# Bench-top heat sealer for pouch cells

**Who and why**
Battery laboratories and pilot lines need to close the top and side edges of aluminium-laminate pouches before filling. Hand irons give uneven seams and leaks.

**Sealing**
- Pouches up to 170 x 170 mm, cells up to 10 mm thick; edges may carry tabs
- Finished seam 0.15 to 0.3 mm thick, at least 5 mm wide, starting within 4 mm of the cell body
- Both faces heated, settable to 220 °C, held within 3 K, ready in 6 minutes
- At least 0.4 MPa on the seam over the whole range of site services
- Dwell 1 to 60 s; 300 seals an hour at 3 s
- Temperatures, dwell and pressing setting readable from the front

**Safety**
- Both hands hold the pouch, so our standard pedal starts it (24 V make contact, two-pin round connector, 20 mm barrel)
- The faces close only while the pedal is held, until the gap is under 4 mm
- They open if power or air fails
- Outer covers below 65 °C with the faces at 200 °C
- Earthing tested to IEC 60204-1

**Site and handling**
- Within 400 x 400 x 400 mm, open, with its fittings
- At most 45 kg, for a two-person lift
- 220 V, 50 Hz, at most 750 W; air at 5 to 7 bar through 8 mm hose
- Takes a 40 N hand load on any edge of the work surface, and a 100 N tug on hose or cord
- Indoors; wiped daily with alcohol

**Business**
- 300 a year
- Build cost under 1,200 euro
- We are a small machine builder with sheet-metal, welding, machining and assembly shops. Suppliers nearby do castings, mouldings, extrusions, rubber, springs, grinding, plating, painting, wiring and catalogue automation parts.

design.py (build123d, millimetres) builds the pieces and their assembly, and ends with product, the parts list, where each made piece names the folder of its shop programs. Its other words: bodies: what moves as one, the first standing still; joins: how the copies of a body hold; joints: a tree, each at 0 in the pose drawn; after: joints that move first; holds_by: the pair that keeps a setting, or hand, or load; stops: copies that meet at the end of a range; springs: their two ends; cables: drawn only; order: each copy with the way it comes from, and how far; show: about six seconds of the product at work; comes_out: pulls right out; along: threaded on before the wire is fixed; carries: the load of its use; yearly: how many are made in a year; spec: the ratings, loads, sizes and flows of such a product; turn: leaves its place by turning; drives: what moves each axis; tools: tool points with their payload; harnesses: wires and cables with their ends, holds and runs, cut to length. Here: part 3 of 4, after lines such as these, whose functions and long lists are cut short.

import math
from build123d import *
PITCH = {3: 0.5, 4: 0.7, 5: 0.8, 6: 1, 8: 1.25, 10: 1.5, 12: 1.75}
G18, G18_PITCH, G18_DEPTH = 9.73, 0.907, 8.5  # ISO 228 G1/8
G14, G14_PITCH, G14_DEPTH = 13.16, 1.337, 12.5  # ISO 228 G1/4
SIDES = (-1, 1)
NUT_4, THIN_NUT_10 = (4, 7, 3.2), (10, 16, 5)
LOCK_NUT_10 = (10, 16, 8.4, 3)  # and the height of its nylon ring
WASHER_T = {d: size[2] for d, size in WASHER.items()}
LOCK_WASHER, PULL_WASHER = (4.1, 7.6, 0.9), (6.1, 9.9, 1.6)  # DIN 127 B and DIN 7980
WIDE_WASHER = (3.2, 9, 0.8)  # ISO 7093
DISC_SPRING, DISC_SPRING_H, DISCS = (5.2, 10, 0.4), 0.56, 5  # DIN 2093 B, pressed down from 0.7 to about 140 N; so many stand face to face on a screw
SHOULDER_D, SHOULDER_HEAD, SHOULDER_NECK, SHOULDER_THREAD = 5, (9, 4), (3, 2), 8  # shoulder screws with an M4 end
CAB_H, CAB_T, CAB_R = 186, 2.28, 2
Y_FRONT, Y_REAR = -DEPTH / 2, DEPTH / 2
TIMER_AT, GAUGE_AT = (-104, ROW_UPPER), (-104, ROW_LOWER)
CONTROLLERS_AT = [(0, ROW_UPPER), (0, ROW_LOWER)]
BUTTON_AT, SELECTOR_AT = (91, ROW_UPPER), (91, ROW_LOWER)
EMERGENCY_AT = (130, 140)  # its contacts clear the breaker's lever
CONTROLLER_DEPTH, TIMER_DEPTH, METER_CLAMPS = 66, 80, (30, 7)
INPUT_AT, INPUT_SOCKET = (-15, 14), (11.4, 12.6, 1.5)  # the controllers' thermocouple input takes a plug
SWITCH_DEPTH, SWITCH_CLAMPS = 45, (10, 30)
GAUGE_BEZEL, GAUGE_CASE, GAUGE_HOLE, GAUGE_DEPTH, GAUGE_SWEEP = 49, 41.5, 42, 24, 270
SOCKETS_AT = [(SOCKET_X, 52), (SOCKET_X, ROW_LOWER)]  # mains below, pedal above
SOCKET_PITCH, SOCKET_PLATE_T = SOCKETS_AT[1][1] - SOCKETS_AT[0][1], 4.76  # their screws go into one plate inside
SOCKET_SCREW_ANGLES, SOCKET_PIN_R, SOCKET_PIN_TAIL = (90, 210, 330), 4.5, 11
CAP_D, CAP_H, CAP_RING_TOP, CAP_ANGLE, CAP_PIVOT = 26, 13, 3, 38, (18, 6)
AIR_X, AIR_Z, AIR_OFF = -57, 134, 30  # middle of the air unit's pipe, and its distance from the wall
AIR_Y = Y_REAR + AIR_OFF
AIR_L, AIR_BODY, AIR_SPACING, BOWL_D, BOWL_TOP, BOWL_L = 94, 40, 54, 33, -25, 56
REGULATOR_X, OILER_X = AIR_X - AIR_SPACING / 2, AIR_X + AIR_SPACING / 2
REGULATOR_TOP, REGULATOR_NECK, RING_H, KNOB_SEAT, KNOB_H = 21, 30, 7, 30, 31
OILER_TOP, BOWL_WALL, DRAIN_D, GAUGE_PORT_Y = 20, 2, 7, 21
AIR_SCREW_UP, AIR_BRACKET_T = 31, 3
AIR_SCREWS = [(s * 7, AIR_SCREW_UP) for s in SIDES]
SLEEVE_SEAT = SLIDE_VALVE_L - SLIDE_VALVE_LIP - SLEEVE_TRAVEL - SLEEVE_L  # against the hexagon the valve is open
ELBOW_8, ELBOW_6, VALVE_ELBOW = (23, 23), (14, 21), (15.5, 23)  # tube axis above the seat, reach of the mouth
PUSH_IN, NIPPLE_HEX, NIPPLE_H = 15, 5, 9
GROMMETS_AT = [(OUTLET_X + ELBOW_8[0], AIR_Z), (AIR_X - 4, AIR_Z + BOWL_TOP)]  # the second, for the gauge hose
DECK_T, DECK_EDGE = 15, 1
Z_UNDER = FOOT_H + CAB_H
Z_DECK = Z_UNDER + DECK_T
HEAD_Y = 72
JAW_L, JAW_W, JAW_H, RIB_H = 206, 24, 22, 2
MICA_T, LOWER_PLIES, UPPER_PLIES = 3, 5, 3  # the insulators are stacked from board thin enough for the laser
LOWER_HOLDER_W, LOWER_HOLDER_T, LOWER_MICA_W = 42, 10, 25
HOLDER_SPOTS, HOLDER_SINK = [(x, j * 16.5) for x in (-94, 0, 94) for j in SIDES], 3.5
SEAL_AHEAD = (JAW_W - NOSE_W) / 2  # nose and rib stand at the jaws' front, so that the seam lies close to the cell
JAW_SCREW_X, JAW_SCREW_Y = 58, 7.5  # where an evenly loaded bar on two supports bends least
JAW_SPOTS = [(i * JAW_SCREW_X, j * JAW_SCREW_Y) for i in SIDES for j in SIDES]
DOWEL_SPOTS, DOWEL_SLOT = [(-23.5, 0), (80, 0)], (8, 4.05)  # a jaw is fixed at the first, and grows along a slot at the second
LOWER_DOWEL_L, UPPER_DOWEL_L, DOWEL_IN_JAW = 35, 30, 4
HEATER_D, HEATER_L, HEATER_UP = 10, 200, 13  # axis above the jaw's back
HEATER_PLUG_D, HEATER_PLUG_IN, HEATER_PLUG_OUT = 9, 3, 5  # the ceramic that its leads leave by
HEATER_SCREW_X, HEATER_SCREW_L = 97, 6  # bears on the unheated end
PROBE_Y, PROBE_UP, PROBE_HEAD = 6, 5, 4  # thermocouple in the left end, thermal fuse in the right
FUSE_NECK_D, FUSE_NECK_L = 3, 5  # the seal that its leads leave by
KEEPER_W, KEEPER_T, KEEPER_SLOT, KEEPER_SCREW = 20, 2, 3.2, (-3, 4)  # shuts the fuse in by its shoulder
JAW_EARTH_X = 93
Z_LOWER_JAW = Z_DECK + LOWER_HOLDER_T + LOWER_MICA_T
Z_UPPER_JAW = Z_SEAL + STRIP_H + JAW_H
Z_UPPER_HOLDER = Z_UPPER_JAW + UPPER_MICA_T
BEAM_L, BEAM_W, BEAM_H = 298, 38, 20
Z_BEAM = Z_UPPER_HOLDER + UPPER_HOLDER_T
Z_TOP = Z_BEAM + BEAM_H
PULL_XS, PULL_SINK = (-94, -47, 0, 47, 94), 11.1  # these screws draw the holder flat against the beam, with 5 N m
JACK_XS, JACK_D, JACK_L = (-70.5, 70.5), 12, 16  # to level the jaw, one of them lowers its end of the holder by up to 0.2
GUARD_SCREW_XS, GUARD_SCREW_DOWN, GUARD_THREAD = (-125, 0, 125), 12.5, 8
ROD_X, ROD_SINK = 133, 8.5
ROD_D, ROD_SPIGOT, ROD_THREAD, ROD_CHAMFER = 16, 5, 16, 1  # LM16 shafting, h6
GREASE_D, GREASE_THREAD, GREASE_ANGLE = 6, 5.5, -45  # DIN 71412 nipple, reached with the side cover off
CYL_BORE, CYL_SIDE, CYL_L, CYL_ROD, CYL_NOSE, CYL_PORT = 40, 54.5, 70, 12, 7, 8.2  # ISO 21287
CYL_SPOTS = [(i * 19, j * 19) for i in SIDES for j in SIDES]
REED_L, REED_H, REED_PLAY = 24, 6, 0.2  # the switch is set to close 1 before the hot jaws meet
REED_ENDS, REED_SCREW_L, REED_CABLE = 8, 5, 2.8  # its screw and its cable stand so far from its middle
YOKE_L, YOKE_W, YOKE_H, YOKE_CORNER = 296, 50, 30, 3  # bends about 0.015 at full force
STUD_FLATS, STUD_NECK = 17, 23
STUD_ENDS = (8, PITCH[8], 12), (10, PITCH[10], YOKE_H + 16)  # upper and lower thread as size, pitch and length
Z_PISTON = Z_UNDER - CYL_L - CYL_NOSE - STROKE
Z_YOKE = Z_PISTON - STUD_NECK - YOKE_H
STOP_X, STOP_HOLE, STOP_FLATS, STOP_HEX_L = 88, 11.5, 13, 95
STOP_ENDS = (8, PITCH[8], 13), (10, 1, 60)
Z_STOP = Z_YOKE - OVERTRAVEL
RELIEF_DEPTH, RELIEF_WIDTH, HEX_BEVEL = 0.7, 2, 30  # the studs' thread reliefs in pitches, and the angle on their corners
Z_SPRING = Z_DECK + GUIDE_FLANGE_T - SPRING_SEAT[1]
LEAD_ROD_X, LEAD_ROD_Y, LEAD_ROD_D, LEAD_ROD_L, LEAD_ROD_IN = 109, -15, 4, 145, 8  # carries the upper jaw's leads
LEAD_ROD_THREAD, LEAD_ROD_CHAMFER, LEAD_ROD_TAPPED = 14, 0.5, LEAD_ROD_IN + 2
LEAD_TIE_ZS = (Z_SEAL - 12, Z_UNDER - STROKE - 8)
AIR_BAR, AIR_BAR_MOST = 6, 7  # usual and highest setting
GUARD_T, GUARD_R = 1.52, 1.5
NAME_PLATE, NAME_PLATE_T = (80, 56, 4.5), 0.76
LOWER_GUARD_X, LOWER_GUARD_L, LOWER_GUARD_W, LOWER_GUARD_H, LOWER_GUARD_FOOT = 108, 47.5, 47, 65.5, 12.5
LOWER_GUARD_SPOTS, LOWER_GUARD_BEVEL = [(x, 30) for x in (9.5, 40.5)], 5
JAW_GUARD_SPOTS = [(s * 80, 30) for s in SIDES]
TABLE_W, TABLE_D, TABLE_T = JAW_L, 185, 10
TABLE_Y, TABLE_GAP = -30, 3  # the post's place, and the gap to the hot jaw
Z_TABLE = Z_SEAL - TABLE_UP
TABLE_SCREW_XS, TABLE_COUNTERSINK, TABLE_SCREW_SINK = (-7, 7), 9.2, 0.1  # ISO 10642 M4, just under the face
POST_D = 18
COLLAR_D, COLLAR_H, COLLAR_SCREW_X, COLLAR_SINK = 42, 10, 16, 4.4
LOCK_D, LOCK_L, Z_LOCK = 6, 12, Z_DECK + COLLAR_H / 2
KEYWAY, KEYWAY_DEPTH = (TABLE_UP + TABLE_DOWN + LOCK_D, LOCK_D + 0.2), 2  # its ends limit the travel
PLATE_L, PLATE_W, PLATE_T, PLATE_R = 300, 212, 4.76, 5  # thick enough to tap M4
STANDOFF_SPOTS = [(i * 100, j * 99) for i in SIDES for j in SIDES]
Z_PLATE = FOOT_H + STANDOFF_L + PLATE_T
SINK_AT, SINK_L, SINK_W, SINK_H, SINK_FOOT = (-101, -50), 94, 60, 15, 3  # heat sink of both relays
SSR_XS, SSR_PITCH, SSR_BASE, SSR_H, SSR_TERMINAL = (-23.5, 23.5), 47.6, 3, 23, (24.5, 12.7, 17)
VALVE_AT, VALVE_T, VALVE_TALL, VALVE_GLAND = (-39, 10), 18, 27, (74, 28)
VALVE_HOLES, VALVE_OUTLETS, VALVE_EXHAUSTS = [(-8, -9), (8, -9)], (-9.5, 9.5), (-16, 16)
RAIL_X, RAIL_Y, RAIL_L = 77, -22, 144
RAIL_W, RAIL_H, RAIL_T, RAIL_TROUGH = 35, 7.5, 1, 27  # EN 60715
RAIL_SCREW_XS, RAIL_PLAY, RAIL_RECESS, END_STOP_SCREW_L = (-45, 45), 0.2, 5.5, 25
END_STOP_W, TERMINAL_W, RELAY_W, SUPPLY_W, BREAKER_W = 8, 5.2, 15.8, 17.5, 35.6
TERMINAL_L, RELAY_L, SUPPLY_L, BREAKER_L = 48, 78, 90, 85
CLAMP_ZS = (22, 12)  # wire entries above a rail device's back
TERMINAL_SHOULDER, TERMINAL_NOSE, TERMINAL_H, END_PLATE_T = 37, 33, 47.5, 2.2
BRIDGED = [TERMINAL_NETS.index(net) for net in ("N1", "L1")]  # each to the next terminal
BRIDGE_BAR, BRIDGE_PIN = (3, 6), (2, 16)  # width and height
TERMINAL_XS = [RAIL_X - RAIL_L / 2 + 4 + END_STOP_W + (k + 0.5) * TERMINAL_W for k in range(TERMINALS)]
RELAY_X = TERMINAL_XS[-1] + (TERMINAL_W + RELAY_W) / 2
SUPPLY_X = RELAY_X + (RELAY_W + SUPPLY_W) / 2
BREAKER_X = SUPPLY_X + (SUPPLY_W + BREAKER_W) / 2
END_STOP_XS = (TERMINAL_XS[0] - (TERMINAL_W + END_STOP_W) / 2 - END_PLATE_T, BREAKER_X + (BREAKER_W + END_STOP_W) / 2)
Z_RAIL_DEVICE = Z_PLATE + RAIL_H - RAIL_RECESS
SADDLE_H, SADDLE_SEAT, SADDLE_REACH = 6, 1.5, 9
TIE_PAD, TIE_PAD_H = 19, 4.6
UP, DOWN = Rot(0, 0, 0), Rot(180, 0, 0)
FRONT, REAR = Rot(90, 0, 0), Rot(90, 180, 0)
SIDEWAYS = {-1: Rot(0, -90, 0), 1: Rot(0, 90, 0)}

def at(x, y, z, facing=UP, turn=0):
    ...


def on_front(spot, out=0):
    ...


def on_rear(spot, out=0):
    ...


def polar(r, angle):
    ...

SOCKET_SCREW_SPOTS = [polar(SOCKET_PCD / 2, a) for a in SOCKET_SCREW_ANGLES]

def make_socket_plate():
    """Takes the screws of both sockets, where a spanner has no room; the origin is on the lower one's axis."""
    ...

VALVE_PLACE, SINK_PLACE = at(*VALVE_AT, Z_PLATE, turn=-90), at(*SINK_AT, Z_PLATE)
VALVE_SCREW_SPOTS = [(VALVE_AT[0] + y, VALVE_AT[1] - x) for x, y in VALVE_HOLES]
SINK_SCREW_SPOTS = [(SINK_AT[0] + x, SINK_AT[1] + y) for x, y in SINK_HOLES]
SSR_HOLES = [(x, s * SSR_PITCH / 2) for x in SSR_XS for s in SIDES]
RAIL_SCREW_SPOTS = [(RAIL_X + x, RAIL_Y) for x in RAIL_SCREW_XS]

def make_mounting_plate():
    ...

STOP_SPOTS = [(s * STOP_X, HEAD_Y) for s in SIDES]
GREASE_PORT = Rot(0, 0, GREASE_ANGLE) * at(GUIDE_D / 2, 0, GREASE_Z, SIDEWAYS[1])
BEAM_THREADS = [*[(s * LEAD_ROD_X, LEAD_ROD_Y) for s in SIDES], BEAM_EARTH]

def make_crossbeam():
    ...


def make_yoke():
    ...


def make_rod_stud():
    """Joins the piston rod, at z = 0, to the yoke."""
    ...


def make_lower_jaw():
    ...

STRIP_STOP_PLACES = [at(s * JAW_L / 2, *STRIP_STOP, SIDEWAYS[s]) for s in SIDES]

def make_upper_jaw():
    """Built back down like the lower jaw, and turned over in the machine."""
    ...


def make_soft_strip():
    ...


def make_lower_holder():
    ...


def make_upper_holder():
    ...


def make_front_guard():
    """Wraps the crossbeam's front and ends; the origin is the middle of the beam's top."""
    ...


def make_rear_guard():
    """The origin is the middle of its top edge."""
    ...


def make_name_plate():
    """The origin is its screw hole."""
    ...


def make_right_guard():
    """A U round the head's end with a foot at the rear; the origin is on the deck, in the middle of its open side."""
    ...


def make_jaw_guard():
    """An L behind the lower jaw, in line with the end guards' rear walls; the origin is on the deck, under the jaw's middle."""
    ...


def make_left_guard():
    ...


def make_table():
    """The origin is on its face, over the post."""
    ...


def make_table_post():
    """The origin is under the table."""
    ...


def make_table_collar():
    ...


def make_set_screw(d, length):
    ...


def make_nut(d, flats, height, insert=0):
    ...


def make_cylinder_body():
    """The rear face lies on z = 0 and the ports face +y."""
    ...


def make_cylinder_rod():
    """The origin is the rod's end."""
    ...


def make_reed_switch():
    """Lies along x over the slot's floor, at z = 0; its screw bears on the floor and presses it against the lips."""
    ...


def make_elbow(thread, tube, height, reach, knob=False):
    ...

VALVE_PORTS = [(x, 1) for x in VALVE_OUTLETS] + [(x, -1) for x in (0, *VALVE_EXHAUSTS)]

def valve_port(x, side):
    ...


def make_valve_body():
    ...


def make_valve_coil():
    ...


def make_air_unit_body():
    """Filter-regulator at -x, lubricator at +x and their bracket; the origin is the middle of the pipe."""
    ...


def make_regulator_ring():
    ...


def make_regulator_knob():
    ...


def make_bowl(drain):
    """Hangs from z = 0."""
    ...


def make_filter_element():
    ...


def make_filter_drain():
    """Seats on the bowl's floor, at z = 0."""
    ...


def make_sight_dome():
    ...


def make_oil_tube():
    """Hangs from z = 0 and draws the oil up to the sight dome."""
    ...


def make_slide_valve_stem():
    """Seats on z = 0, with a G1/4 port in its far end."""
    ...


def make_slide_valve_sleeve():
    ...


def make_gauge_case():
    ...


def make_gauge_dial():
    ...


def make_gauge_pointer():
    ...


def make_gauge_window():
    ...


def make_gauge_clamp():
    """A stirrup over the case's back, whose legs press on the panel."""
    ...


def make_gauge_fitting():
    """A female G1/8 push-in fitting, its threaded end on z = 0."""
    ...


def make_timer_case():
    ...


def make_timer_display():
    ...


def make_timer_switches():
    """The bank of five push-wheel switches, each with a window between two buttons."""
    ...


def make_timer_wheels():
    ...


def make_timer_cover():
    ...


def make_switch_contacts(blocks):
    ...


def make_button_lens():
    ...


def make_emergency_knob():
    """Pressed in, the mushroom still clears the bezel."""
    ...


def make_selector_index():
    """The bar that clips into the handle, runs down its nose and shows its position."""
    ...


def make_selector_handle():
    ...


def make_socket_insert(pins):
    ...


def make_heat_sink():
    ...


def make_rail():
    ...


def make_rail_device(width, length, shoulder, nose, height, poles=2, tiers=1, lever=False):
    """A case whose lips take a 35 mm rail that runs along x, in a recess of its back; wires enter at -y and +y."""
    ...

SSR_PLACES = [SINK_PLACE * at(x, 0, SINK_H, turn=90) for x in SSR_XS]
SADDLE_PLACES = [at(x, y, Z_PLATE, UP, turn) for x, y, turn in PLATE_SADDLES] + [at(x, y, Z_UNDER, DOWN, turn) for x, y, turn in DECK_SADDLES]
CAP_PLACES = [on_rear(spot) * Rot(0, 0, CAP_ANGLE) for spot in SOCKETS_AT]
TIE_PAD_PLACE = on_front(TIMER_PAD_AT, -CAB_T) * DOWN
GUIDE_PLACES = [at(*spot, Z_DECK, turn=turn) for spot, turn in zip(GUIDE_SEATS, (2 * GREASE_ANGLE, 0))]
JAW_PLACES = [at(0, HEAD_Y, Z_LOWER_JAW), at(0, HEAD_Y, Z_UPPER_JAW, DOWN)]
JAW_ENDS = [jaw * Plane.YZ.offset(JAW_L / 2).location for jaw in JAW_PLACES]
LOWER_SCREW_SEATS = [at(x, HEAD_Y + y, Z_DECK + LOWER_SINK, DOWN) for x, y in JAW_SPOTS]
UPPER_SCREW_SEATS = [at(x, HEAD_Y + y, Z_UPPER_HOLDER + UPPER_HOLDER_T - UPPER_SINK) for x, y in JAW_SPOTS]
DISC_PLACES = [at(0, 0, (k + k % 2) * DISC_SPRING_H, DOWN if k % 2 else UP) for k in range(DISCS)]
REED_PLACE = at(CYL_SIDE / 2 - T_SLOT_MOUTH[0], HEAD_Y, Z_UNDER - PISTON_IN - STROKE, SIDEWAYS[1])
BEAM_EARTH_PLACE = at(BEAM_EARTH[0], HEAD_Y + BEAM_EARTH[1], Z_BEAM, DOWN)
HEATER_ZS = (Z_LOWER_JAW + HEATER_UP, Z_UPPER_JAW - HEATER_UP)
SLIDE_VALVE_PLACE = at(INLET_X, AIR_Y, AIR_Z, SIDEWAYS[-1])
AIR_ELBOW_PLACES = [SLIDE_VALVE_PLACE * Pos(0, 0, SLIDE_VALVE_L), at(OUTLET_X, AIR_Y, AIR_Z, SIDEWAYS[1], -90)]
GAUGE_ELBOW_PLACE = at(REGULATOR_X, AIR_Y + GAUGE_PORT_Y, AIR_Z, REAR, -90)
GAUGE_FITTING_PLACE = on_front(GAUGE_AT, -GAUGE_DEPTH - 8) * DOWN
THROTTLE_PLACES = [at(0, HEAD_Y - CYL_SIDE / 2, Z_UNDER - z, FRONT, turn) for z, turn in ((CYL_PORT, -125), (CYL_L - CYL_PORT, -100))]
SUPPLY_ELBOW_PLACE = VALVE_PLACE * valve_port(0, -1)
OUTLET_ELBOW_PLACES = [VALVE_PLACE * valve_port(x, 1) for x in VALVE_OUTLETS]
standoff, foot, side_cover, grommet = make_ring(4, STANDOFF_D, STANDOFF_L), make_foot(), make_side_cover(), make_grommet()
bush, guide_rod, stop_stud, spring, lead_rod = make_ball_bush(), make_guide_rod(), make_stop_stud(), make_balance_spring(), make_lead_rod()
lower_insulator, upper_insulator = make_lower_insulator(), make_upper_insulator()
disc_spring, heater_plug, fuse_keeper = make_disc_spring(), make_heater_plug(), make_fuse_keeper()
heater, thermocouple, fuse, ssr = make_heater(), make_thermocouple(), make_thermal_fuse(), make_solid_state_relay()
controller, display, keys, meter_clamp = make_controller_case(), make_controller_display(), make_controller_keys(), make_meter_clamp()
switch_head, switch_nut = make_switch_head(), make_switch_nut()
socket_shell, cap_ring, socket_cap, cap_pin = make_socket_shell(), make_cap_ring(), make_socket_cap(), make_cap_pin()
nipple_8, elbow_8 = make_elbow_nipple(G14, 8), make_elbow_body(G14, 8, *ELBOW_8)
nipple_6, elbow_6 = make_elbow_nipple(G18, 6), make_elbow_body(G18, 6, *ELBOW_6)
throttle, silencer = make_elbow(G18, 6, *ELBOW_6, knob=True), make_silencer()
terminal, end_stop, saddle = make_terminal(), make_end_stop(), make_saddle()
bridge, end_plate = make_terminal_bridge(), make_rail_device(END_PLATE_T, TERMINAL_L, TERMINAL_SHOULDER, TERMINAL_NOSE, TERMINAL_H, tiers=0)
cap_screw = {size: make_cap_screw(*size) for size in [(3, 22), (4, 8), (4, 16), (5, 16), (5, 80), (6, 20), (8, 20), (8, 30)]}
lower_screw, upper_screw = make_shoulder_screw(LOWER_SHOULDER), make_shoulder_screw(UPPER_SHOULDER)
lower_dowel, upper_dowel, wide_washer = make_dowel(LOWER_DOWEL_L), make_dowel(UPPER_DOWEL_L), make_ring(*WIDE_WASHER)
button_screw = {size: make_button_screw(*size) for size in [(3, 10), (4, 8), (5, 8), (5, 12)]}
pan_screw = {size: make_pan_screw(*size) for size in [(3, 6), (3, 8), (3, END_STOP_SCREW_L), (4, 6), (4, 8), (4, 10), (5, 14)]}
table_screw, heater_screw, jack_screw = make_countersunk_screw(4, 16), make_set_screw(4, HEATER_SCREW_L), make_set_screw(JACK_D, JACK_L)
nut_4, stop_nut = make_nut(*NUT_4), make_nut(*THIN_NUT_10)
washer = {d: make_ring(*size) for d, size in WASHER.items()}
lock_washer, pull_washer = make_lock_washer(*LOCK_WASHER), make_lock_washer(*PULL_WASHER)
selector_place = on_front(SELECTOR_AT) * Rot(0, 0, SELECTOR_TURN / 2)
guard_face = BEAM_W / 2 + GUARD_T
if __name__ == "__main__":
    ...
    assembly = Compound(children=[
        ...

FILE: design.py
        at(0, HEAD_Y, Z_UNDER, DOWN) * make_cylinder_body(),  # Cylinder body-1
        at(0, HEAD_Y, Z_PISTON, DOWN) * make_cylinder_rod(),  # Cylinder rod-1
        *[at(x, HEAD_Y + y, Z_UNDER - CYL_L, DOWN) * washer[5] for x, y in CYL_SPOTS],  # Cylinder washer
        *[at(x, HEAD_Y + y, Z_UNDER - CYL_L - WASHER_T[5], DOWN) * cap_screw[5, 80] for x, y in CYL_SPOTS],  # Cylinder screw
        *[place * throttle for place in THROTTLE_PLACES],  # Throttle
        REED_PLACE * make_reed_switch(),  # Reed switch-1
        REED_PLACE * Pos(-REED_ENDS, 0, REED_SCREW_L) * make_set_screw(3, REED_SCREW_L),  # Reed screw-1
        at(0, HEAD_Y, Z_PISTON, turn=30) * make_rod_stud(),  # Rod stud-1
        at(0, HEAD_Y, Z_YOKE) * make_yoke(),  # Yoke-1
        at(0, HEAD_Y, Z_YOKE, DOWN) * washer[10],  # Yoke washer-1
        at(0, HEAD_Y, Z_YOKE - WASHER_T[10], DOWN) * make_nut(*LOCK_NUT_10),  # Yoke nut-1
        *[at(s * STOP_X, HEAD_Y, Z_UNDER, turn=30) * stop_stud for s in SIDES],  # Stop stud
        *[at(s * STOP_X, HEAD_Y, Z_STOP, DOWN) * stop_nut for s in SIDES],  # Stop nut
        *[at(s * STOP_X, HEAD_Y, Z_STOP - THIN_NUT_10[2], DOWN, 30) * stop_nut for s in SIDES],  # Stop lock nut
        *[at(s * ROD_X, HEAD_Y, Z_YOKE + YOKE_H - ROD_SPIGOT) * guide_rod for s in SIDES],  # Guide rod
        *[at(s * ROD_X, HEAD_Y, Z_YOKE + ROD_SINK, DOWN) * cap_screw[8, 30] for s in SIDES],  # Yoke screw
        *[at(s * ROD_X, HEAD_Y, Z_SPRING) * spring for s in SIDES],  # Balance spring
        at(0, HEAD_Y, Z_BEAM) * make_crossbeam(),  # Crossbeam-1
        *[at(s * ROD_X, HEAD_Y, Z_TOP - ROD_SINK) * cap_screw[8, 20] for s in SIDES],  # Beam screw
        *[at(x, HEAD_Y, Z_TOP - PULL_SINK) * pull_washer for x in PULL_XS],  # Pull washer
        *[at(x, HEAD_Y, Z_TOP - PULL_SINK + PULL_WASHER[2]) * cap_screw[6, 20] for x in PULL_XS],  # Pull screw
        *[at(x, HEAD_Y, Z_BEAM + JACK_L) * jack_screw for x in JACK_XS],  # Jack screw
        *[at(s * LEAD_ROD_X, HEAD_Y + LEAD_ROD_Y, Z_BEAM + LEAD_ROD_IN) * lead_rod for s in SIDES],  # Lead rod
        *[at(s * LEAD_ROD_X, HEAD_Y + LEAD_ROD_Y, Z_BEAM, DOWN) * nut_4 for s in SIDES],  # Lead rod nut
        BEAM_EARTH_PLACE * lock_washer,  # Earth lock washer-4
        BEAM_EARTH_PLACE * Pos(0, 0, LOCK_WASHER[2]) * cap_screw[4, 8],  # Beam earth screw-1

        at(0, HEAD_Y, Z_DECK) * make_lower_holder(),  # Lower holder-1
        *[at(x, HEAD_Y + y, Z_DECK + LOWER_HOLDER_T - HOLDER_SINK) * cap_screw[4, 16] for x, y in HOLDER_SPOTS],  # Holder screw
        *[JAW_PLACES[0] * at(x, y, DOWEL_IN_JAW, DOWN) * lower_dowel for x, y in DOWEL_SPOTS],  # Lower dowel
        *[at(0, HEAD_Y, Z_LOWER_JAW - k * MICA_T, DOWN) * lower_insulator for k in range(LOWER_PLIES)],  # Lower insulator
        JAW_PLACES[0] * make_lower_jaw(),  # Lower jaw-1
        *[floor * place * disc_spring for floors in (LOWER_SCREW_SEATS, UPPER_SCREW_SEATS) for place in DISC_PLACES for floor in floors],  # Jaw disc spring
        *[JAW_PLACES[0] * at(x, y, 0, DOWN) * lower_screw for x, y in JAW_SPOTS],  # Lower jaw screw
        at(0, HEAD_Y, Z_UPPER_HOLDER) * make_upper_holder(),  # Upper holder-1
        *[JAW_PLACES[1] * at(x, y, DOWEL_IN_JAW, DOWN) * upper_dowel for x, y in DOWEL_SPOTS],  # Upper dowel
        *[at(s * JAW_SCREW_X, HEAD_Y, Z_UPPER_JAW + k * MICA_T) * upper_insulator for k in range(UPPER_PLIES) for s in SIDES],  # Upper insulator
        JAW_PLACES[1] * make_upper_jaw(),  # Upper jaw-1
        JAW_PLACES[1] * Pos(0, SEAL_AHEAD, JAW_H) * make_soft_strip(),  # Soft strip-1
        *[JAW_PLACES[1] * place * wide_washer for place in STRIP_STOP_PLACES],  # Strip washer
        *[JAW_PLACES[1] * place * Pos(0, 0, WIDE_WASHER[2]) * pan_screw[3, 6] for place in STRIP_STOP_PLACES],  # Strip screw
        *[JAW_PLACES[1] * at(x, y, 0, DOWN) * upper_screw for x, y in JAW_SPOTS],  # Upper jaw screw
        *[face * Pos(0, HEATER_UP) * heater for face in JAW_ENDS],  # Heater
        *[face * Pos(0, HEATER_UP) * heater_plug for face in JAW_ENDS],  # Heater end plug
        *[face * Pos(PROBE_Y, PROBE_UP) * fuse for face in JAW_ENDS],  # Thermal fuse
        *[face * fuse_keeper for face in JAW_ENDS],  # Fuse keeper
        *[face * Pos(*KEEPER_SCREW, KEEPER_T) * washer[3] for face in JAW_ENDS],  # Keeper washer
        *[face * Pos(*KEEPER_SCREW, KEEPER_T + WASHER_T[3]) * pan_screw[3, 8] for face in JAW_ENDS],  # Keeper screw
        *[jaw * at(-JAW_L / 2, PROBE_Y, PROBE_UP, SIDEWAYS[-1]) * thermocouple for jaw in JAW_PLACES],  # Thermocouple
        *[at(HEATER_SCREW_X, HEAD_Y - HEATER_D / 2 - HEATER_SCREW_L, z, FRONT) * heater_screw for z in HEATER_ZS],  # Heater screw
        *[at(JAW_EARTH_X, HEAD_Y + JAW_W / 2, z, REAR) * lock_washer for z in HEATER_ZS],  # Jaw earth washer
        *[at(JAW_EARTH_X, HEAD_Y + JAW_W / 2 + LOCK_WASHER[2], z, REAR) * pan_screw[4, 6] for z in HEATER_ZS],  # Jaw earth screw

        at(0, HEAD_Y, Z_TOP) * make_front_guard(),  # Front guard-1
        at(0, HEAD_Y + BEAM_W / 2, Z_TOP, REAR) * make_rear_guard(),  # Rear guard-1
        at(0, HEAD_Y - guard_face, Z_TOP - GUARD_SCREW_DOWN, FRONT) * make_name_plate(),  # Name plate-1
        *[at(x, HEAD_Y - guard_face - NAME_PLATE_T * (x == 0), Z_TOP - GUARD_SCREW_DOWN, FRONT) * button_screw[5, 8] for x in GUARD_SCREW_XS],  # Front guard screw
        *[at(x, HEAD_Y + guard_face, Z_TOP - GUARD_SCREW_DOWN, REAR) * button_screw[5, 8] for x in GUARD_SCREW_XS],  # Rear guard screw
        at(-LOWER_GUARD_X, HEAD_Y, Z_DECK) * make_left_guard(),  # Left guard-1
        at(LOWER_GUARD_X, HEAD_Y, Z_DECK) * make_right_guard(),  # Right guard-1
        *[at(s * (LOWER_GUARD_X + x), HEAD_Y + y, Z_DECK + GUARD_T) * button_screw[4, 8] for s in SIDES for x, y in LOWER_GUARD_SPOTS],  # Guard foot screw
        at(0, HEAD_Y, Z_DECK) * make_jaw_guard(),  # Jaw guard-1
        *[at(x, HEAD_Y + y, Z_DECK + GUARD_T) * button_screw[4, 8] for x, y in JAW_GUARD_SPOTS],  # Jaw guard screw

        at(0, TABLE_Y, Z_DECK) * make_table_collar(),  # Table collar-1
        *[at(s * COLLAR_SCREW_X, TABLE_Y, Z_DECK + COLLAR_H - COLLAR_SINK) * cap_screw[4, 16] for s in SIDES],  # Collar screw
        at(0, TABLE_Y - POST_D / 2 + KEYWAY_DEPTH - LOCK_L, Z_LOCK, FRONT) * make_set_screw(LOCK_D, LOCK_L),  # Table lock screw-1
        at(0, TABLE_Y, Z_TABLE - TABLE_T) * make_table_post(),  # Table post-1
        at(0, TABLE_Y, Z_TABLE) * make_table(),  # Table-1
        *[at(x, TABLE_Y, Z_TABLE - TABLE_SCREW_SINK) * table_screw for x in TABLE_SCREW_XS],  # Table screw

        *[on_front(spot) * controller for spot in CONTROLLERS_AT],  # Controller case
        *[on_front(spot) * display for spot in CONTROLLERS_AT],  # Controller display
        *[on_front(spot) * keys for spot in CONTROLLERS_AT],  # Controller keys
        *[on_front(spot) * meter_clamp for spot in (*CONTROLLERS_AT, TIMER_AT)],  # Panel clip
        on_front(TIMER_AT) * make_timer_case(),  # Timer case-1
        on_front(TIMER_AT) * make_timer_display(),  # Timer display-1
        on_front(TIMER_AT) * make_timer_switches(),  # Timer switches-1
        on_front(TIMER_AT) * make_timer_wheels(),  # Timer wheels-1
        on_front(TIMER_AT) * make_timer_cover(),  # Timer cover-1
        on_front(GAUGE_AT) * make_gauge_case(),  # Gauge case-1

        on_front(GAUGE_AT) * make_gauge_dial(),  # Gauge dial-1
        on_front(GAUGE_AT) * Rot(0, 0, GAUGE_SWEEP / 2) * make_gauge_pointer(),  # Gauge pointer-1
        on_front(GAUGE_AT) * make_gauge_window(),  # Gauge window-1
        on_front(GAUGE_AT) * make_gauge_clamp(),  # Gauge clamp-1
        GAUGE_FITTING_PLACE * make_gauge_fitting(),  # Gauge fitting-1
        on_front(BUTTON_AT) * switch_head,  # Button head-1
        on_front(BUTTON_AT) * make_button_lens(),  # Button lens-1
        on_front(BUTTON_AT) * switch_nut,  # Button nut-1
        on_front(BUTTON_AT) * make_switch_contacts(2),  # Button contacts-1
        on_front(EMERGENCY_AT) * switch_head,  # Emergency head-1
        on_front(EMERGENCY_AT) * make_emergency_knob(),  # Emergency knob-1
        on_front(EMERGENCY_AT) * switch_nut,  # Emergency nut-1
        on_front(EMERGENCY_AT) * make_switch_contacts(1),  # Emergency contacts-1
        on_front(SELECTOR_AT) * switch_head,  # Selector head-1
        selector_place * make_selector_handle(),  # Selector handle-1
        selector_place * make_selector_index(),  # Selector index-1
        on_front(SELECTOR_AT) * switch_nut,  # Selector nut-1
        on_front(SELECTOR_AT) * make_switch_contacts(1),  # Selector contacts-1

        on_rear(SOCKETS_AT[0]) * socket_shell,  # Mains socket shell-1
        on_rear(SOCKETS_AT[0]) * make_socket_insert(3),  # Mains socket insert-1
        on_rear(SOCKETS_AT[1]) * socket_shell,  # Pedal socket shell-1
        on_rear(SOCKETS_AT[1]) * make_socket_insert(2),  # Pedal socket insert-1
        *[on_rear(spot) * cap_ring for spot in SOCKETS_AT],  # Cap ring
        *[place * socket_cap for place in CAP_PLACES],  # Socket cap
        *[place * at(CAP_PIVOT[0], 0, CAP_PIVOT[1], FRONT) * cap_pin for place in CAP_PLACES],  # Cap pin
        *[on_rear(spot) * Pos(x, y, CAP_RING_TOP) * button_screw[3, 10] for spot in SOCKETS_AT for x, y in SOCKET_SCREW_SPOTS],  # Socket screw
        on_rear(SOCKETS_AT[0], -CAB_T - SOCKET_PLATE_T) * make_socket_plate(),  # Socket plate-1

        at(AIR_X, AIR_Y, AIR_Z) * make_air_unit_body(),  # Air unit body-1
        at(REGULATOR_X, AIR_Y, AIR_Z + REGULATOR_TOP) * make_regulator_ring(),  # Regulator ring-1
        at(REGULATOR_X, AIR_Y, AIR_Z + KNOB_SEAT) * make_regulator_knob(),  # Regulator knob-1
        at(REGULATOR_X, AIR_Y, AIR_Z + BOWL_TOP) * make_bowl(drain=True),  # Filter bowl-1
        at(REGULATOR_X, AIR_Y, AIR_Z + BOWL_TOP) * make_filter_element(),  # Filter element-1
        at(REGULATOR_X, AIR_Y, AIR_Z + BOWL_TOP - BOWL_L + BOWL_WALL) * make_filter_drain(),  # Filter drain-1
        at(OILER_X, AIR_Y, AIR_Z + BOWL_TOP) * make_bowl(drain=False),  # Oil bowl-1
        at(OILER_X, AIR_Y, AIR_Z + BOWL_TOP) * make_oil_tube(),  # Oil tube-1
        at(OILER_X, AIR_Y, AIR_Z + OILER_TOP) * make_sight_dome(),  # Sight dome-1
        *[on_rear((AIR_X + x, AIR_Z + z), AIR_BRACKET_T) * button_screw[5, 12] for x, z in AIR_SCREWS],  # Bracket screw
        SLIDE_VALVE_PLACE * make_slide_valve_stem(),  # Slide valve stem-1
        SLIDE_VALVE_PLACE * Pos(0, 0, SLEEVE_SEAT) * make_slide_valve_sleeve(),  # Slide valve sleeve-1
        *[place * nipple_8 for place in AIR_ELBOW_PLACES],  # Large elbow nipple
        *[place * elbow_8 for place in AIR_ELBOW_PLACES],  # Large elbow
        *[place * nipple_6 for place in (GAUGE_ELBOW_PLACE, *OUTLET_ELBOW_PLACES)],  # Small elbow nipple
        *[place * elbow_6 for place in (GAUGE_ELBOW_PLACE, *OUTLET_ELBOW_PLACES)],  # Small elbow
        *[on_rear(spot) * grommet for spot in GROMMETS_AT],  # Grommet

        at(0, 0, Z_PLATE - PLATE_T) * make_mounting_plate(),  # Mounting plate-1
        *[at(x, y, Z_PLATE) * pan_screw[4, 10] for x, y in STANDOFF_SPOTS],  # Plate screw
        VALVE_PLACE * make_valve_body(),  # Valve body-1
        VALVE_PLACE * make_valve_coil(),  # Valve coil-1
        *[at(x, y, Z_PLATE + VALVE_T) * cap_screw[3, 22] for x, y in VALVE_SCREW_SPOTS],  # Valve screw
        SUPPLY_ELBOW_PLACE * make_elbow(G18, 8, *VALVE_ELBOW),  # Supply elbow-1
        *[VALVE_PLACE * valve_port(x, -1) * silencer for x in VALVE_EXHAUSTS],  # Silencer
        SINK_PLACE * make_heat_sink(),  # Heat sink-1
        *[at(x, y, Z_PLATE + SINK_FOOT) * pan_screw[4, 8] for x, y in SINK_SCREW_SPOTS],  # Sink screw
        *[place * ssr for place in SSR_PLACES],  # Solid state relay
        *[SINK_PLACE * Pos(x, y, SINK_H + SSR_BASE) * pan_screw[4, 10] for x, y in SSR_HOLES],  # Relay screw
        at(RAIL_X, RAIL_Y, Z_PLATE) * make_rail(),  # Rail-1
        *[at(x, y, Z_PLATE + RAIL_T) * pan_screw[4, 6] for x, y in RAIL_SCREW_SPOTS],  # Rail screw
        *[at(x, RAIL_Y, Z_RAIL_DEVICE) * terminal for x in TERMINAL_XS],  # Terminal
        *[at(TERMINAL_XS[k] + TERMINAL_W / 2, RAIL_Y, Z_RAIL_DEVICE + TERMINAL_H - BRIDGE_BAR[1]) * bridge for k in BRIDGED],  # Terminal bridge
        at(END_STOP_XS[0] + (END_STOP_W + END_PLATE_T) / 2, RAIL_Y, Z_RAIL_DEVICE) * end_plate,  # Terminal end plate-1
        at(RELAY_X, RAIL_Y, Z_RAIL_DEVICE) * make_rail_device(RELAY_W, RELAY_L, 32, 30, 62, tiers=2),  # Holding relay-1
        at(SUPPLY_X, RAIL_Y, Z_RAIL_DEVICE) * make_rail_device(SUPPLY_W, SUPPLY_L, 36, 45, 58),  # Power supply-1
        at(BREAKER_X, RAIL_Y, Z_RAIL_DEVICE) * make_rail_device(BREAKER_W, BREAKER_L, 49.5, 45, 73.5, lever=True),  # Breaker-1
        *[at(x, RAIL_Y, Z_RAIL_DEVICE + RAIL_PLAY) * end_stop for x in END_STOP_XS],  # End stop
        *[at(x, RAIL_Y, Z_PLATE + RAIL_T + END_STOP_SCREW_L) * pan_screw[3, END_STOP_SCREW_L] for x in END_STOP_XS],  # End stop screw
        *[place * saddle for place in SADDLE_PLACES],  # Saddle
        *[place * Pos(0, 0, SADDLE_SEAT) * pan_screw[3, 6] for place in SADDLE_PLACES],  # Saddle screw
    ])


def copies(name, last, first=1):
    return [f"{name}-{k}" for k in range(first, last + 1)]


def ones(*names):
    return [f"{name}-1" for name in names]


def made(name, material, finish, **more):
    return {name: {"folder": name.lower().replace(" ", "_"), "material": material, "finish": finish, **more}}


def standard(bought, *names, finish="zinc steel"):
    return {name: {"bought": bought, "finish": finish} for name in names}


def unit(bought, *parts):
    """The pieces of one bought unit, each as (name, material, finish, grams, threads...)."""
    return {name: {"bought": bought, "material": material, "finish": finish, "grams": grams, **({"threads": threads} if threads else {})}
            for name, material, finish, grams, *threads in parts}


def point(place, x=0, y=0, z=0):
    return [round(v, 3) for v in (place * Pos(x, y, z)).position]


def way(place, x=0, y=0, z=0):
    return [round(v, 4) for v in (place * Pos(x, y, z)).position - place.position]


def thread(male, d, pitch, z0, z1, place=Pos()):
    return {"male": male, "d": d, "pitch": pitch, "from": point(place, z=z0), "to": point(place, z=z1)}


def stud_threads(neck, ends):
    return [thread(True, d, pitch, RELIEF_WIDTH * pitch, length, place) for (d, pitch, length), place in zip(ends, (Pos(), at(0, 0, -neck, DOWN)))]


def put(names, side, travel):
    return {"put": names, "from": side, "travel": travel}


def lead_in(names, *moves):
    return {"put": names, "path": list(moves)}


ABOVE, BELOW, AHEAD, BEHIND, LEFT, RIGHT = [0, 0, 1], [0, 0, -1], [0, -1, 0], [0, 1, 0], [-1, 0, 0], [1, 0, 0]
GREY, STAINLESS = "#9c9c9c paint", "stainless steel"
STEEL, SHEET, BAR = "mild steel S235", "steel DC01", "free-cutting steel 11SMnPb30"
CLOSING_FORCE, MOST_FORCE = (round(bar / 10 * math.pi * CYL_BORE**2 / 4) for bar in (AIR_BAR, AIR_BAR_MOST))
OPENING_FORCE = round(AIR_BAR / 10 * math.pi * (CYL_BORE**2 - CYL_ROD**2) / 4)
SHOULDER_END = thread(True, 4, PITCH[4], -SHOULDER_NECK[1], -SHOULDER_THREAD)


def jaw_steps(k):
    """Heater, fuse, sensor and earth screw of the lower (1) or upper (2) jaw."""
    return [put([f"Heater-{k}", f"Heater end plug-{k}"], RIGHT, JAW_L), put([f"Heater screw-{k}"], AHEAD, 12),
            *[put([f"{name}-{k}"], RIGHT, 25) for name in ("Thermal fuse", "Fuse keeper", "Keeper washer", "Keeper screw")],
            put([f"Thermocouple-{k}"], LEFT, 30), put([f"Jaw earth washer-{k}"], BEHIND, 10), put([f"Jaw earth screw-{k}"], BEHIND, 10)]


def disc_steps(first, side):
    """The springs of one jaw's four screws, layer by layer."""
    return [put(copies("Jaw disc spring", k + 3, k), side, 10) for k in range(first, first + 4 * DISCS, 4)]


def guide_steps(k):
    """The left (1) or right (2) sleeve is filled on the bench; its nipple goes in once it has passed the deck."""
    filling = (f"Ball bush-{k}", f"Bush spacer-{k}", f"Ball bush-{k + 2}", f"Bush circlip-{k}")
    return [{"group": f"guide {k}", "steps": [{"put": [f"Guide sleeve-{k}"]}, *[put([c], BELOW, 95) for c in filling]]},
            put([f"@guide {k}"], ABOVE, 95), put([f"Grease nipple-{k}"], way(GUIDE_PLACES[k - 1] * GREASE_PORT, z=1), 10)]


# Ends and holds of the harnesses


def end(copy, by, place, pins=None):
    """Wires leave along the place's z; pins lie in its x and y."""
    spots = {"pins": {name: point(place, *spot) for name, spot in pins.items()}} if pins else {}
    middle = [sum(v) / len(pins) for v in zip(*pins.values())] if pins else []
    return {"on": copy, "by": by, "at": point(place, *middle), "out": way(place, z=1), **spots}


def lug(copy, spot, out, axis, kind="ring M4"):
    return {"on": copy, "by": kind, "at": spot, "out": out, "row": axis}


def mouth(copy, place, size):
    return end(copy, "fitting", place * at(size[1] - PUSH_IN, 0, size[0], SIDEWAYS[1]))


def clamps(copy, x, width, length, side, *names):
    """The wire entries of a rail device on its front (-1) or rear (1)."""
    spots = [(0, CLAMP_ZS[0])] if len(names) == 1 else [(-side * s * width / 4, z) for z in CLAMP_ZS for s in SIDES]
    return end(copy, "ferrule", at(x, RAIL_Y + side * length / 2, Z_RAIL_DEVICE, REAR if side > 0 else FRONT), dict(zip(names, spots)))


def terminals(side, *numbers):
    return {f"X{k}": clamps(f"Terminal-{k}", TERMINAL_XS[k - 1], TERMINAL_W, TERMINAL_L, side, "1") for k in numbers}


def meter_clamps(copy, spot, depth, pins):
    """Each pin as its column and its row from the middle."""
    return end(copy, "ferrule", at(spot[0], Y_FRONT + depth, spot[1], REAR),
               {name: (-column * METER_CLAMPS[0] / 2, row * METER_CLAMPS[1]) for name, (column, row) in pins.items()})


def controller_clamps(k, pins):
    """Controller 1, the upper, serves the upper jaw."""
    return meter_clamps(f"Controller case-{k}", CONTROLLERS_AT[k - 1], CONTROLLER_DEPTH, pins)


def switch_clamps(copy, spot, pins):
    return end(copy, "ferrule", at(spot[0], Y_FRONT + SWITCH_DEPTH, spot[1], REAR),
               {name: (-i * SWITCH_CLAMPS[0] / 2, j * SWITCH_CLAMPS[1] / 2) for name, (i, j) in pins.items()})


def relay_forks(k, side, *names):
    (x, y, z), place = SSR_TERMINAL, SSR_PLACES[k - 1]
    return {"on": f"Solid state relay-{k}", "by": "fork", "at": point(place, side * x, 0, z), "out": way(place, x=side), "row": ABOVE,
            "pins": {name: point(place, side * x, s * y, z) for name, s in zip(names, SIDES)}}


def socket_pins(copy, spot, angles):
    return end(copy, "solder", on_rear(spot, -SOCKET_PIN_TAIL) * DOWN, {name: polar(SOCKET_PIN_R, -angle) for name, angle in angles.items()})


def jaw_ends(k):
    # the earth lug is bare nickel-plated copper; one lead each of fuse and heater meet in a sleeved crimp splice
    face = JAW_ENDS[k - 1]
    return {"heater": end(f"Heater end plug-{k}", "lead", face * Pos(0, HEATER_UP, HEATER_PLUG_OUT), {"1": (2, 0), "2": (-2, 0)}),
            "fuse": end(f"Thermal fuse-{k}", "lead", face * Pos(PROBE_Y, PROBE_UP, FUSE_NECK_L), {"1": (0.7, 0), "2": (-0.7, 0)}),
            "earth": lug(f"Jaw earth screw-{k}", [JAW_EARTH_X, HEAD_Y + JAW_W / 2, HEATER_ZS[k - 1]], RIGHT, BEHIND, "ring M4 bare"),
            "plug": plug(f"jaw {k}", ABOVE, f"Heater feed.jaw{k}")}


def jaw_wires(k, first, second):
    """The earth goes to two lugs in turn: the jaw's, and that of the steel which carries it."""
    return [[f"H{k}", "plug.1", "fuse.1", HOT_LEAD, 1.4], [f"H{k} FUSED", "fuse.2", "heater.1", HOT_LEAD, 1.4], ["N", "heater.2", "plug.2", HOT_LEAD, 1.4],
            ["PE", "plug.3", f"{first}.1", HOT_EARTH], ["PE", f"{first}.1", f"{second}.1", HOT_EARTH]]


def plug(name, out, mates):
    """One half of a pair between press and cabinet."""
    kind, spot, colour = PLUGS[name]
    return {"by": kind, "at": spot, "out": out, "row": RIGHT, "mates": mates, "keyed": f"{colour} housings", "after": "@press"}


def sleeved(*via):
    return {"via": list(via), "cover": GLASS_SLEEVE}


def probe_end(k):
    return end(f"Thermocouple-{k}", "lead", JAW_PLACES[k - 1] * at(-JAW_L / 2 - PROBE_HEAD, PROBE_Y, PROBE_UP, SIDEWAYS[-1]))


def tie(k, bundle):
    place = SADDLE_PLACES[k - 1]
    return {"tie": f"Saddle-{k}", "at": point(place, SADDLE_REACH, 0, SADDLE_H + bundle / 2), "along": way(place, x=1)}


def pad_tie(bundle):
    return {"tie": "Tie pad-1", "at": point(TIE_PAD_PLACE, z=TIE_PAD_H + bundle / 2), "along": ABOVE}


def rod_ties(k, bundle):
    # these ties are stainless steel, as they pass the hot jaw
    spot = [SIDES[k - 1] * LEAD_ROD_X, HEAD_Y + LEAD_ROD_Y + (LEAD_ROD_D + bundle) / 2]
    return {name: {"tie": f"Lead rod-{k}", "at": [*spot, z], "along": BELOW} for name, z in zip(("rod top", "rod foot"), LEAD_TIE_ZS)}


def breakout(spot, along):
    return {"at": spot, "along": along}


def fan(first, *lengths):
    return [["fan", length, f"X{k}"] for k, length in enumerate(lengths, first)]


def hose(name, kind, d, start, finish, *via, **more):
    return {"name": name, "ends": {"a": start, "b": finish}, "runs": [["a", *via, "b"]], "cables": [{"kind": kind, "d": d, "from": "a", "to": "b"}], **more}


def sensor_lead(name, jaw, controller, after, holds, *via):
    x, z = CONTROLLERS_AT[controller - 1]
    socket = {"on": f"Controller case-{controller}", "by": "pluggable 3.81 2", "at": [x + INPUT_AT[0], Y_FRONT + CONTROLLER_DEPTH, z + INPUT_AT[1]],
              "out": BEHIND, "row": BELOW, "keyed": f"marked for the {name.split()[0].lower()} jaw", "after": "@press"}
    return {"name": name, "after": after, "holds": holds, "runs": [["probe", *via, "input"]], "ends": {"probe": probe_end(jaw), "input": socket},
            "cables": [{"kind": "2x0.14 type K thermocouple flex, PTFE", "d": 2, "from": "probe", "to": "input",
                        "cores": [[f"K{jaw}+", "1", "1", "green", 0], [f"K{jaw}-", "2", "2", "white", 0]]}]}


def relay_drive(name, controller, relay, *via):
    return {"name": name, "after": "Button contacts-1", "runs": [{"via": ["output", *via, "relay"], "cover": "twisted"}],
            "ends": {"output": controller_clamps(controller, {"+": (-1, -0.5), "-": (-1, -1.5)}), "relay": relay_forks(relay, 1, "3", "4")},
            "wires": [[f"DRIVE{relay}+", "output.+", "relay.3", "0.34 mm2 red", 0.02], [f"DRIVE{relay}-", "output.-", "relay.4", "0.34 mm2 black", 0.02]]}


LIVE, NEUTRAL, EARTH, CONTROL = "0.75 mm2 brown", "0.75 mm2 blue", "0.75 mm2 green-yellow", "0.34 mm2 violet 600 V"
HOT_LEAD, HOT_EARTH = "0.5 mm2 PTFE white", "0.75 mm2 PTFE green-yellow"
GLASS_SLEEVE = "white sleeve"  # silicone-coated glass fibre, a second insulation from the jaws' ends to under the deck
TIMER_PINS = {"1": (-1, 1.5), "2": (-1, 0.5), "4": (-1, -1.5), "8": (1, 1.5), "7": (1, 0.5), "6": (1, -0.5), "5": (1, -1.5)}  # supply 2 and 7
PLUGS = {"jaw 1": ("Mini-Fit 3", [58, 28, 148], "white"), "jaw 2": ("Mini-Fit 3", [58, 8, 148], "black"), "reed": ("JST SM 2", [80, 30, 112], "black")}

product = {
    "name": "Pouch cell top and side heat sealer",
    "yearly": 300,
    "pieces": {
        **made("Cabinet", SHEET, GREY),
        **made("Foot bar", STEEL, GREY),
        **made("Backing plate", STEEL, GREY),
        **made("Socket plate", STEEL, "zinc steel"),
        **made("Side cover", SHEET, GREY),
        **made("Mounting plate", STEEL, "zinc steel"),
        **made("Front guard", SHEET, GREY),
        **made("Rear guard", SHEET, GREY),
        **made("Left guard", SHEET, GREY),
        **made("Right guard", SHEET, GREY),
        **made("Jaw guard", SHEET, GREY),
        **made("Name plate", "aluminium 5052-H32", "aluminium"),
        **made("Deck", STEEL, "satin chrome", threads=[thread(False, 8, PITCH[8], 0, DECK_T, Pos(*spot)) for spot in STOP_SPOTS]),
        **made("Crossbeam", STEEL, "satin chrome", threads=[thread(False, 4, PITCH[4], 0, LEAD_ROD_TAPPED, Pos(*spot)) for spot in BEAM_THREADS]),
        **made("Yoke", STEEL, "zinc steel"),
        **made("Guide rod", "hardened shaft steel", "chrome"),
        **made("Guide sleeve", BAR, "blackened steel"),
        **made("Bush spacer", BAR, "blackened steel"),
        **made("Rod stud", BAR, "zinc steel", threads=stud_threads(STUD_NECK, STUD_ENDS)),
        **made("Stop stud", BAR, "zinc steel", threads=stud_threads(STOP_HEX_L, STOP_ENDS)),
        **made("Balance spring", "spring steel", "blackened steel"),
        **made("Lead rod", "stainless steel 304", "stainless steel", threads=[thread(True, 4, PITCH[4], 0, -LEAD_ROD_THREAD)]),
        **made("Lower holder", STEEL, "satin chrome"),
        **made("Upper holder", STEEL, "blackened steel"),
        # The next three are rigid mica board for 500 C
        **made("Lower insulator", "mica sheet", "#6e6e6e plastic"),
        **made("Upper insulator", "mica sheet", "#6e6e6e plastic"),
        **made("Fuse keeper", "mica sheet", "#6e6e6e plastic"),
        **made("Lower jaw", "copper", "nickel"),
        **made("Upper jaw", "copper", "nickel"),
        **made("Soft strip", "silicone HTV", "grey rubber"),  # heat-stabilised for 250 C and post-cured, 60 Shore A; a wear part
        **made("Table", STEEL, "chrome"),
        **made("Table post", BAR, "chrome"),
        **made("Table collar", BAR, "chrome"),
        **standard("CLINCH M4", "Cover nut"),
        **standard("CLINCH M5", "Deck nut"),
        **standard("STANDOFF M4x10", "Standoff"),
        **standard("STUD M4x16", "Earth stud"),
        **standard("ISO7089 M4", "Earth washer"),
        **standard("ISO7089 M5", "Cylinder washer"),
        **standard("ISO7089 M10", "Yoke washer"),
        **standard("ISO4032 M4", "Earth nut", "Lead rod nut"),
        **standard("ISO4035 M10x1", "Stop nut", "Stop lock nut"),  # with this fine thread they are sold as ISO 8675
        **standard("ISO7040 M10", "Yoke nut"),
        **standard("ISO4762 M3x22", "Valve screw"),
        **standard("ISO4762 M4x8", "Beam earth screw"),
        **standard("ISO4762 M4x16", "Bush screw", "Holder screw", "Collar screw"),
        **standard("ISO4762 M5x16", "Deck screw"),
        **standard("ISO4762 M5x80", "Cylinder screw"),
        **standard("ISO4762 M6x20", "Pull screw"),
        **standard("ISO4762 M8x20", "Beam screw"),
        **standard("ISO4762 M8x30", "Yoke screw"),
        **standard("ISO7380 M3x10", "Socket screw"),
        **standard("ISO7380 M4x8", "Cover screw", "Guard foot screw", "Jaw guard screw"),
        **standard("ISO7380 M5x8", "Front guard screw", "Rear guard screw"),
        **standard("ISO7380 M5x12", "Bracket screw"),
        **standard("ISO7045 M3x6", "Saddle screw"),
        **standard("ISO7045 M3x25", "End stop screw"),
        **standard("ISO7045 M4x6", "Rail screw"),
        **standard("ISO7045 M4x8", "Sink screw", "Deck earth screw"),
        **standard("ISO7045 M4x10", "Plate screw", "Relay screw"),
        **standard("ISO7045 M5x14", "Foot screw"),
        **standard("ISO10642 M4x16", "Table screw"),
        **standard("ISO4026 M6x12", "Table lock screw", finish="blackened steel"),
        **standard("ISO4026 M3x5", "Reed screw", finish="blackened steel"),
        **standard("ISO4026 M12x16", "Jack screw"),
        # In the jaws: stainless A2 bears the heat that zinc plate doesn't, grows with the copper, and leads less heat away
        **unit("stainless shoulder screw 5 x 20, M4", ("Lower jaw screw", "stainless steel 304", STAINLESS, 5.7, SHOULDER_END)),
        **unit("stainless shoulder screw 5 x 16, M4", ("Upper jaw screw", "stainless steel 304", STAINLESS, 5.1, SHOULDER_END)),
        **standard("ISO2338 4x35", "Lower dowel", finish=STAINLESS),
        **standard("ISO2338 4x30", "Upper dowel", finish=STAINLESS),
        **standard("ISO7045 M3x6", "Strip screw", finish=STAINLESS),
        **unit("stainless wide washer M3, ISO 7093, 3.2 x 9 x 0.8", ("Strip washer", "stainless steel 304", STAINLESS, 0.35)),
        **standard("ISO4026 M4x6", "Heater screw", finish=STAINLESS),
        **standard("ISO7045 M4x6", "Jaw earth screw", finish=STAINLESS),
        **standard("ISO7045 M3x8", "Keeper screw", finish=STAINLESS),
        **standard("ISO7089 M3", "Keeper washer", finish=STAINLESS),
        **unit("disc spring DIN 2093 B, 10 x 5.2 x 0.4, 209 N", ("Jaw disc spring", "stainless spring steel", STAINLESS, 0.18)),
        **unit("stainless spring lock washer M4, DIN 127 B, 4.1 x 7.6 x 0.9", ("Jaw earth washer", "stainless spring steel", STAINLESS, 0.2)),
        **unit("spring lock washer M4, DIN 127 B, 4.1 x 7.6 x 0.9", ("Earth lock washer", "spring steel", "zinc steel", 0.2)),
        **unit("spring lock washer M6, DIN 7980, square section, 6.1 x 9.9 x 1.6", ("Pull washer", "spring steel", "zinc steel", 0.5)),
        **unit("rubber foot 27 x 20 with steel washer, screw hole M5, 16 kg", ("Foot", "rubber", "black rubber", 11)),
        **unit("rubber grommet for a 12 mm hole, 12 x 9.5, 2.3 mm panel", ("Grommet", "rubber", "black rubber", 0.6)),
        **unit("linear ball bush 16 x 28 x 37, standard, 774 N, one end sealed", ("Ball bush", "bearing steel", "ground steel", 69)),
        **unit("bore circlip DIN 472 28 x 1.2, groove 29.4 x 1.3", ("Bush circlip", "spring steel", "blackened steel", 1.8)),
        **unit("grease nipple M6, DIN 71412 A, straight", ("Grease nipple", "zinc steel", "zinc steel", 3.1, thread(True, GREASE_D, PITCH[GREASE_D], 0, -GREASE_THREAD))),
        **unit("double-acting compact air cylinder ISO 21287, bore 40, stroke 25, magnet piston, rod tapped M8, G1/8, 10 bar",
               ("Cylinder body", "aluminium", "aluminium", 410, *[thread(False, G18, G18_PITCH, 0, -G18_DEPTH, at(0, CYL_SIDE / 2, z, REAR)) for z in (CYL_PORT, CYL_L - CYL_PORT)]),
               ("Cylinder rod", "stainless steel", "stainless steel", 55, thread(False, 8, PITCH[8], 0, -14))),
        **unit("reed switch for a cylinder's T-slot, 1 NO, 24 V 0.5 A, with cable",
               ("Reed switch", "pa66", "black plastic", 1.2, thread(False, 3, PITCH[3], REED_PLAY, REED_H, Pos(-REED_ENDS, 0)))),
        **unit("one-way flow control elbow G1/8, 6 mm tube, meter-out", ("Throttle", "brass", "nickel", 22, thread(True, G18, G18_PITCH, 0, -6))),
        **unit("push-in elbow fitting G1/8 for 8 mm tube, 10 bar", ("Supply elbow", "pbt", "black plastic", 14, thread(True, G18, G18_PITCH, 0, -6))),
        **unit("push-in elbow connector G1/4 for 8 mm tube, 10 bar",
               ("Large elbow nipple", "brass", "nickel", 14, thread(True, G14, G14_PITCH, 0, -7)), ("Large elbow", "pbt", "black plastic", 7)),
        **unit("push-in elbow fitting G1/8 for 6 mm tube, 10 bar",
               ("Small elbow nipple", "brass", "nickel", 8, thread(True, G18, G18_PITCH, 0, -6)), ("Small elbow", "pbt", "black plastic", 4)),
        **unit("sintered bronze silencer G1/8", ("Silencer", "brass", "brass", 9, thread(True, G18, G18_PITCH, 0, -6))),
        **unit("solenoid valve 5/2 with spring return, G1/8, 8 bar, 24 V DC 3 W",
               ("Valve body", "aluminium", "aluminium", 58, *[thread(False, G18, G18_PITCH, 0, -G18_DEPTH, valve_port(*port)) for port in VALVE_PORTS]),
               ("Valve coil", "pa6 over copper", "black plastic", 63)),
        **unit("air service unit G1/4, filter-regulator, lubricator, top bracket, 800 L/min",
               ("Air unit body", "aluminium", "#262626 paint", 290, *[thread(False, G14, G14_PITCH, 0, -G14_DEPTH, at(s * AIR_L / 2, 0, 0, SIDEWAYS[s])) for s in SIDES],
                thread(False, G18, G18_PITCH, 0, -G18_DEPTH, at(-AIR_SPACING / 2, GAUGE_PORT_Y, 0, REAR))),
               ("Regulator ring", "zinc", "zinc steel", 25), ("Regulator knob", "pom", "#383838 plastic", 15),
               ("Filter bowl", "pc", "clear", 17), ("Filter element", "sintered polyethylene", "white plastic", 6),
               ("Filter drain", "brass", "nickel", 10), ("Oil bowl", "pc", "clear", 17), ("Oil tube", "pa6", "clear", 0.5), ("Sight dome", "pc", "clear", 3)),
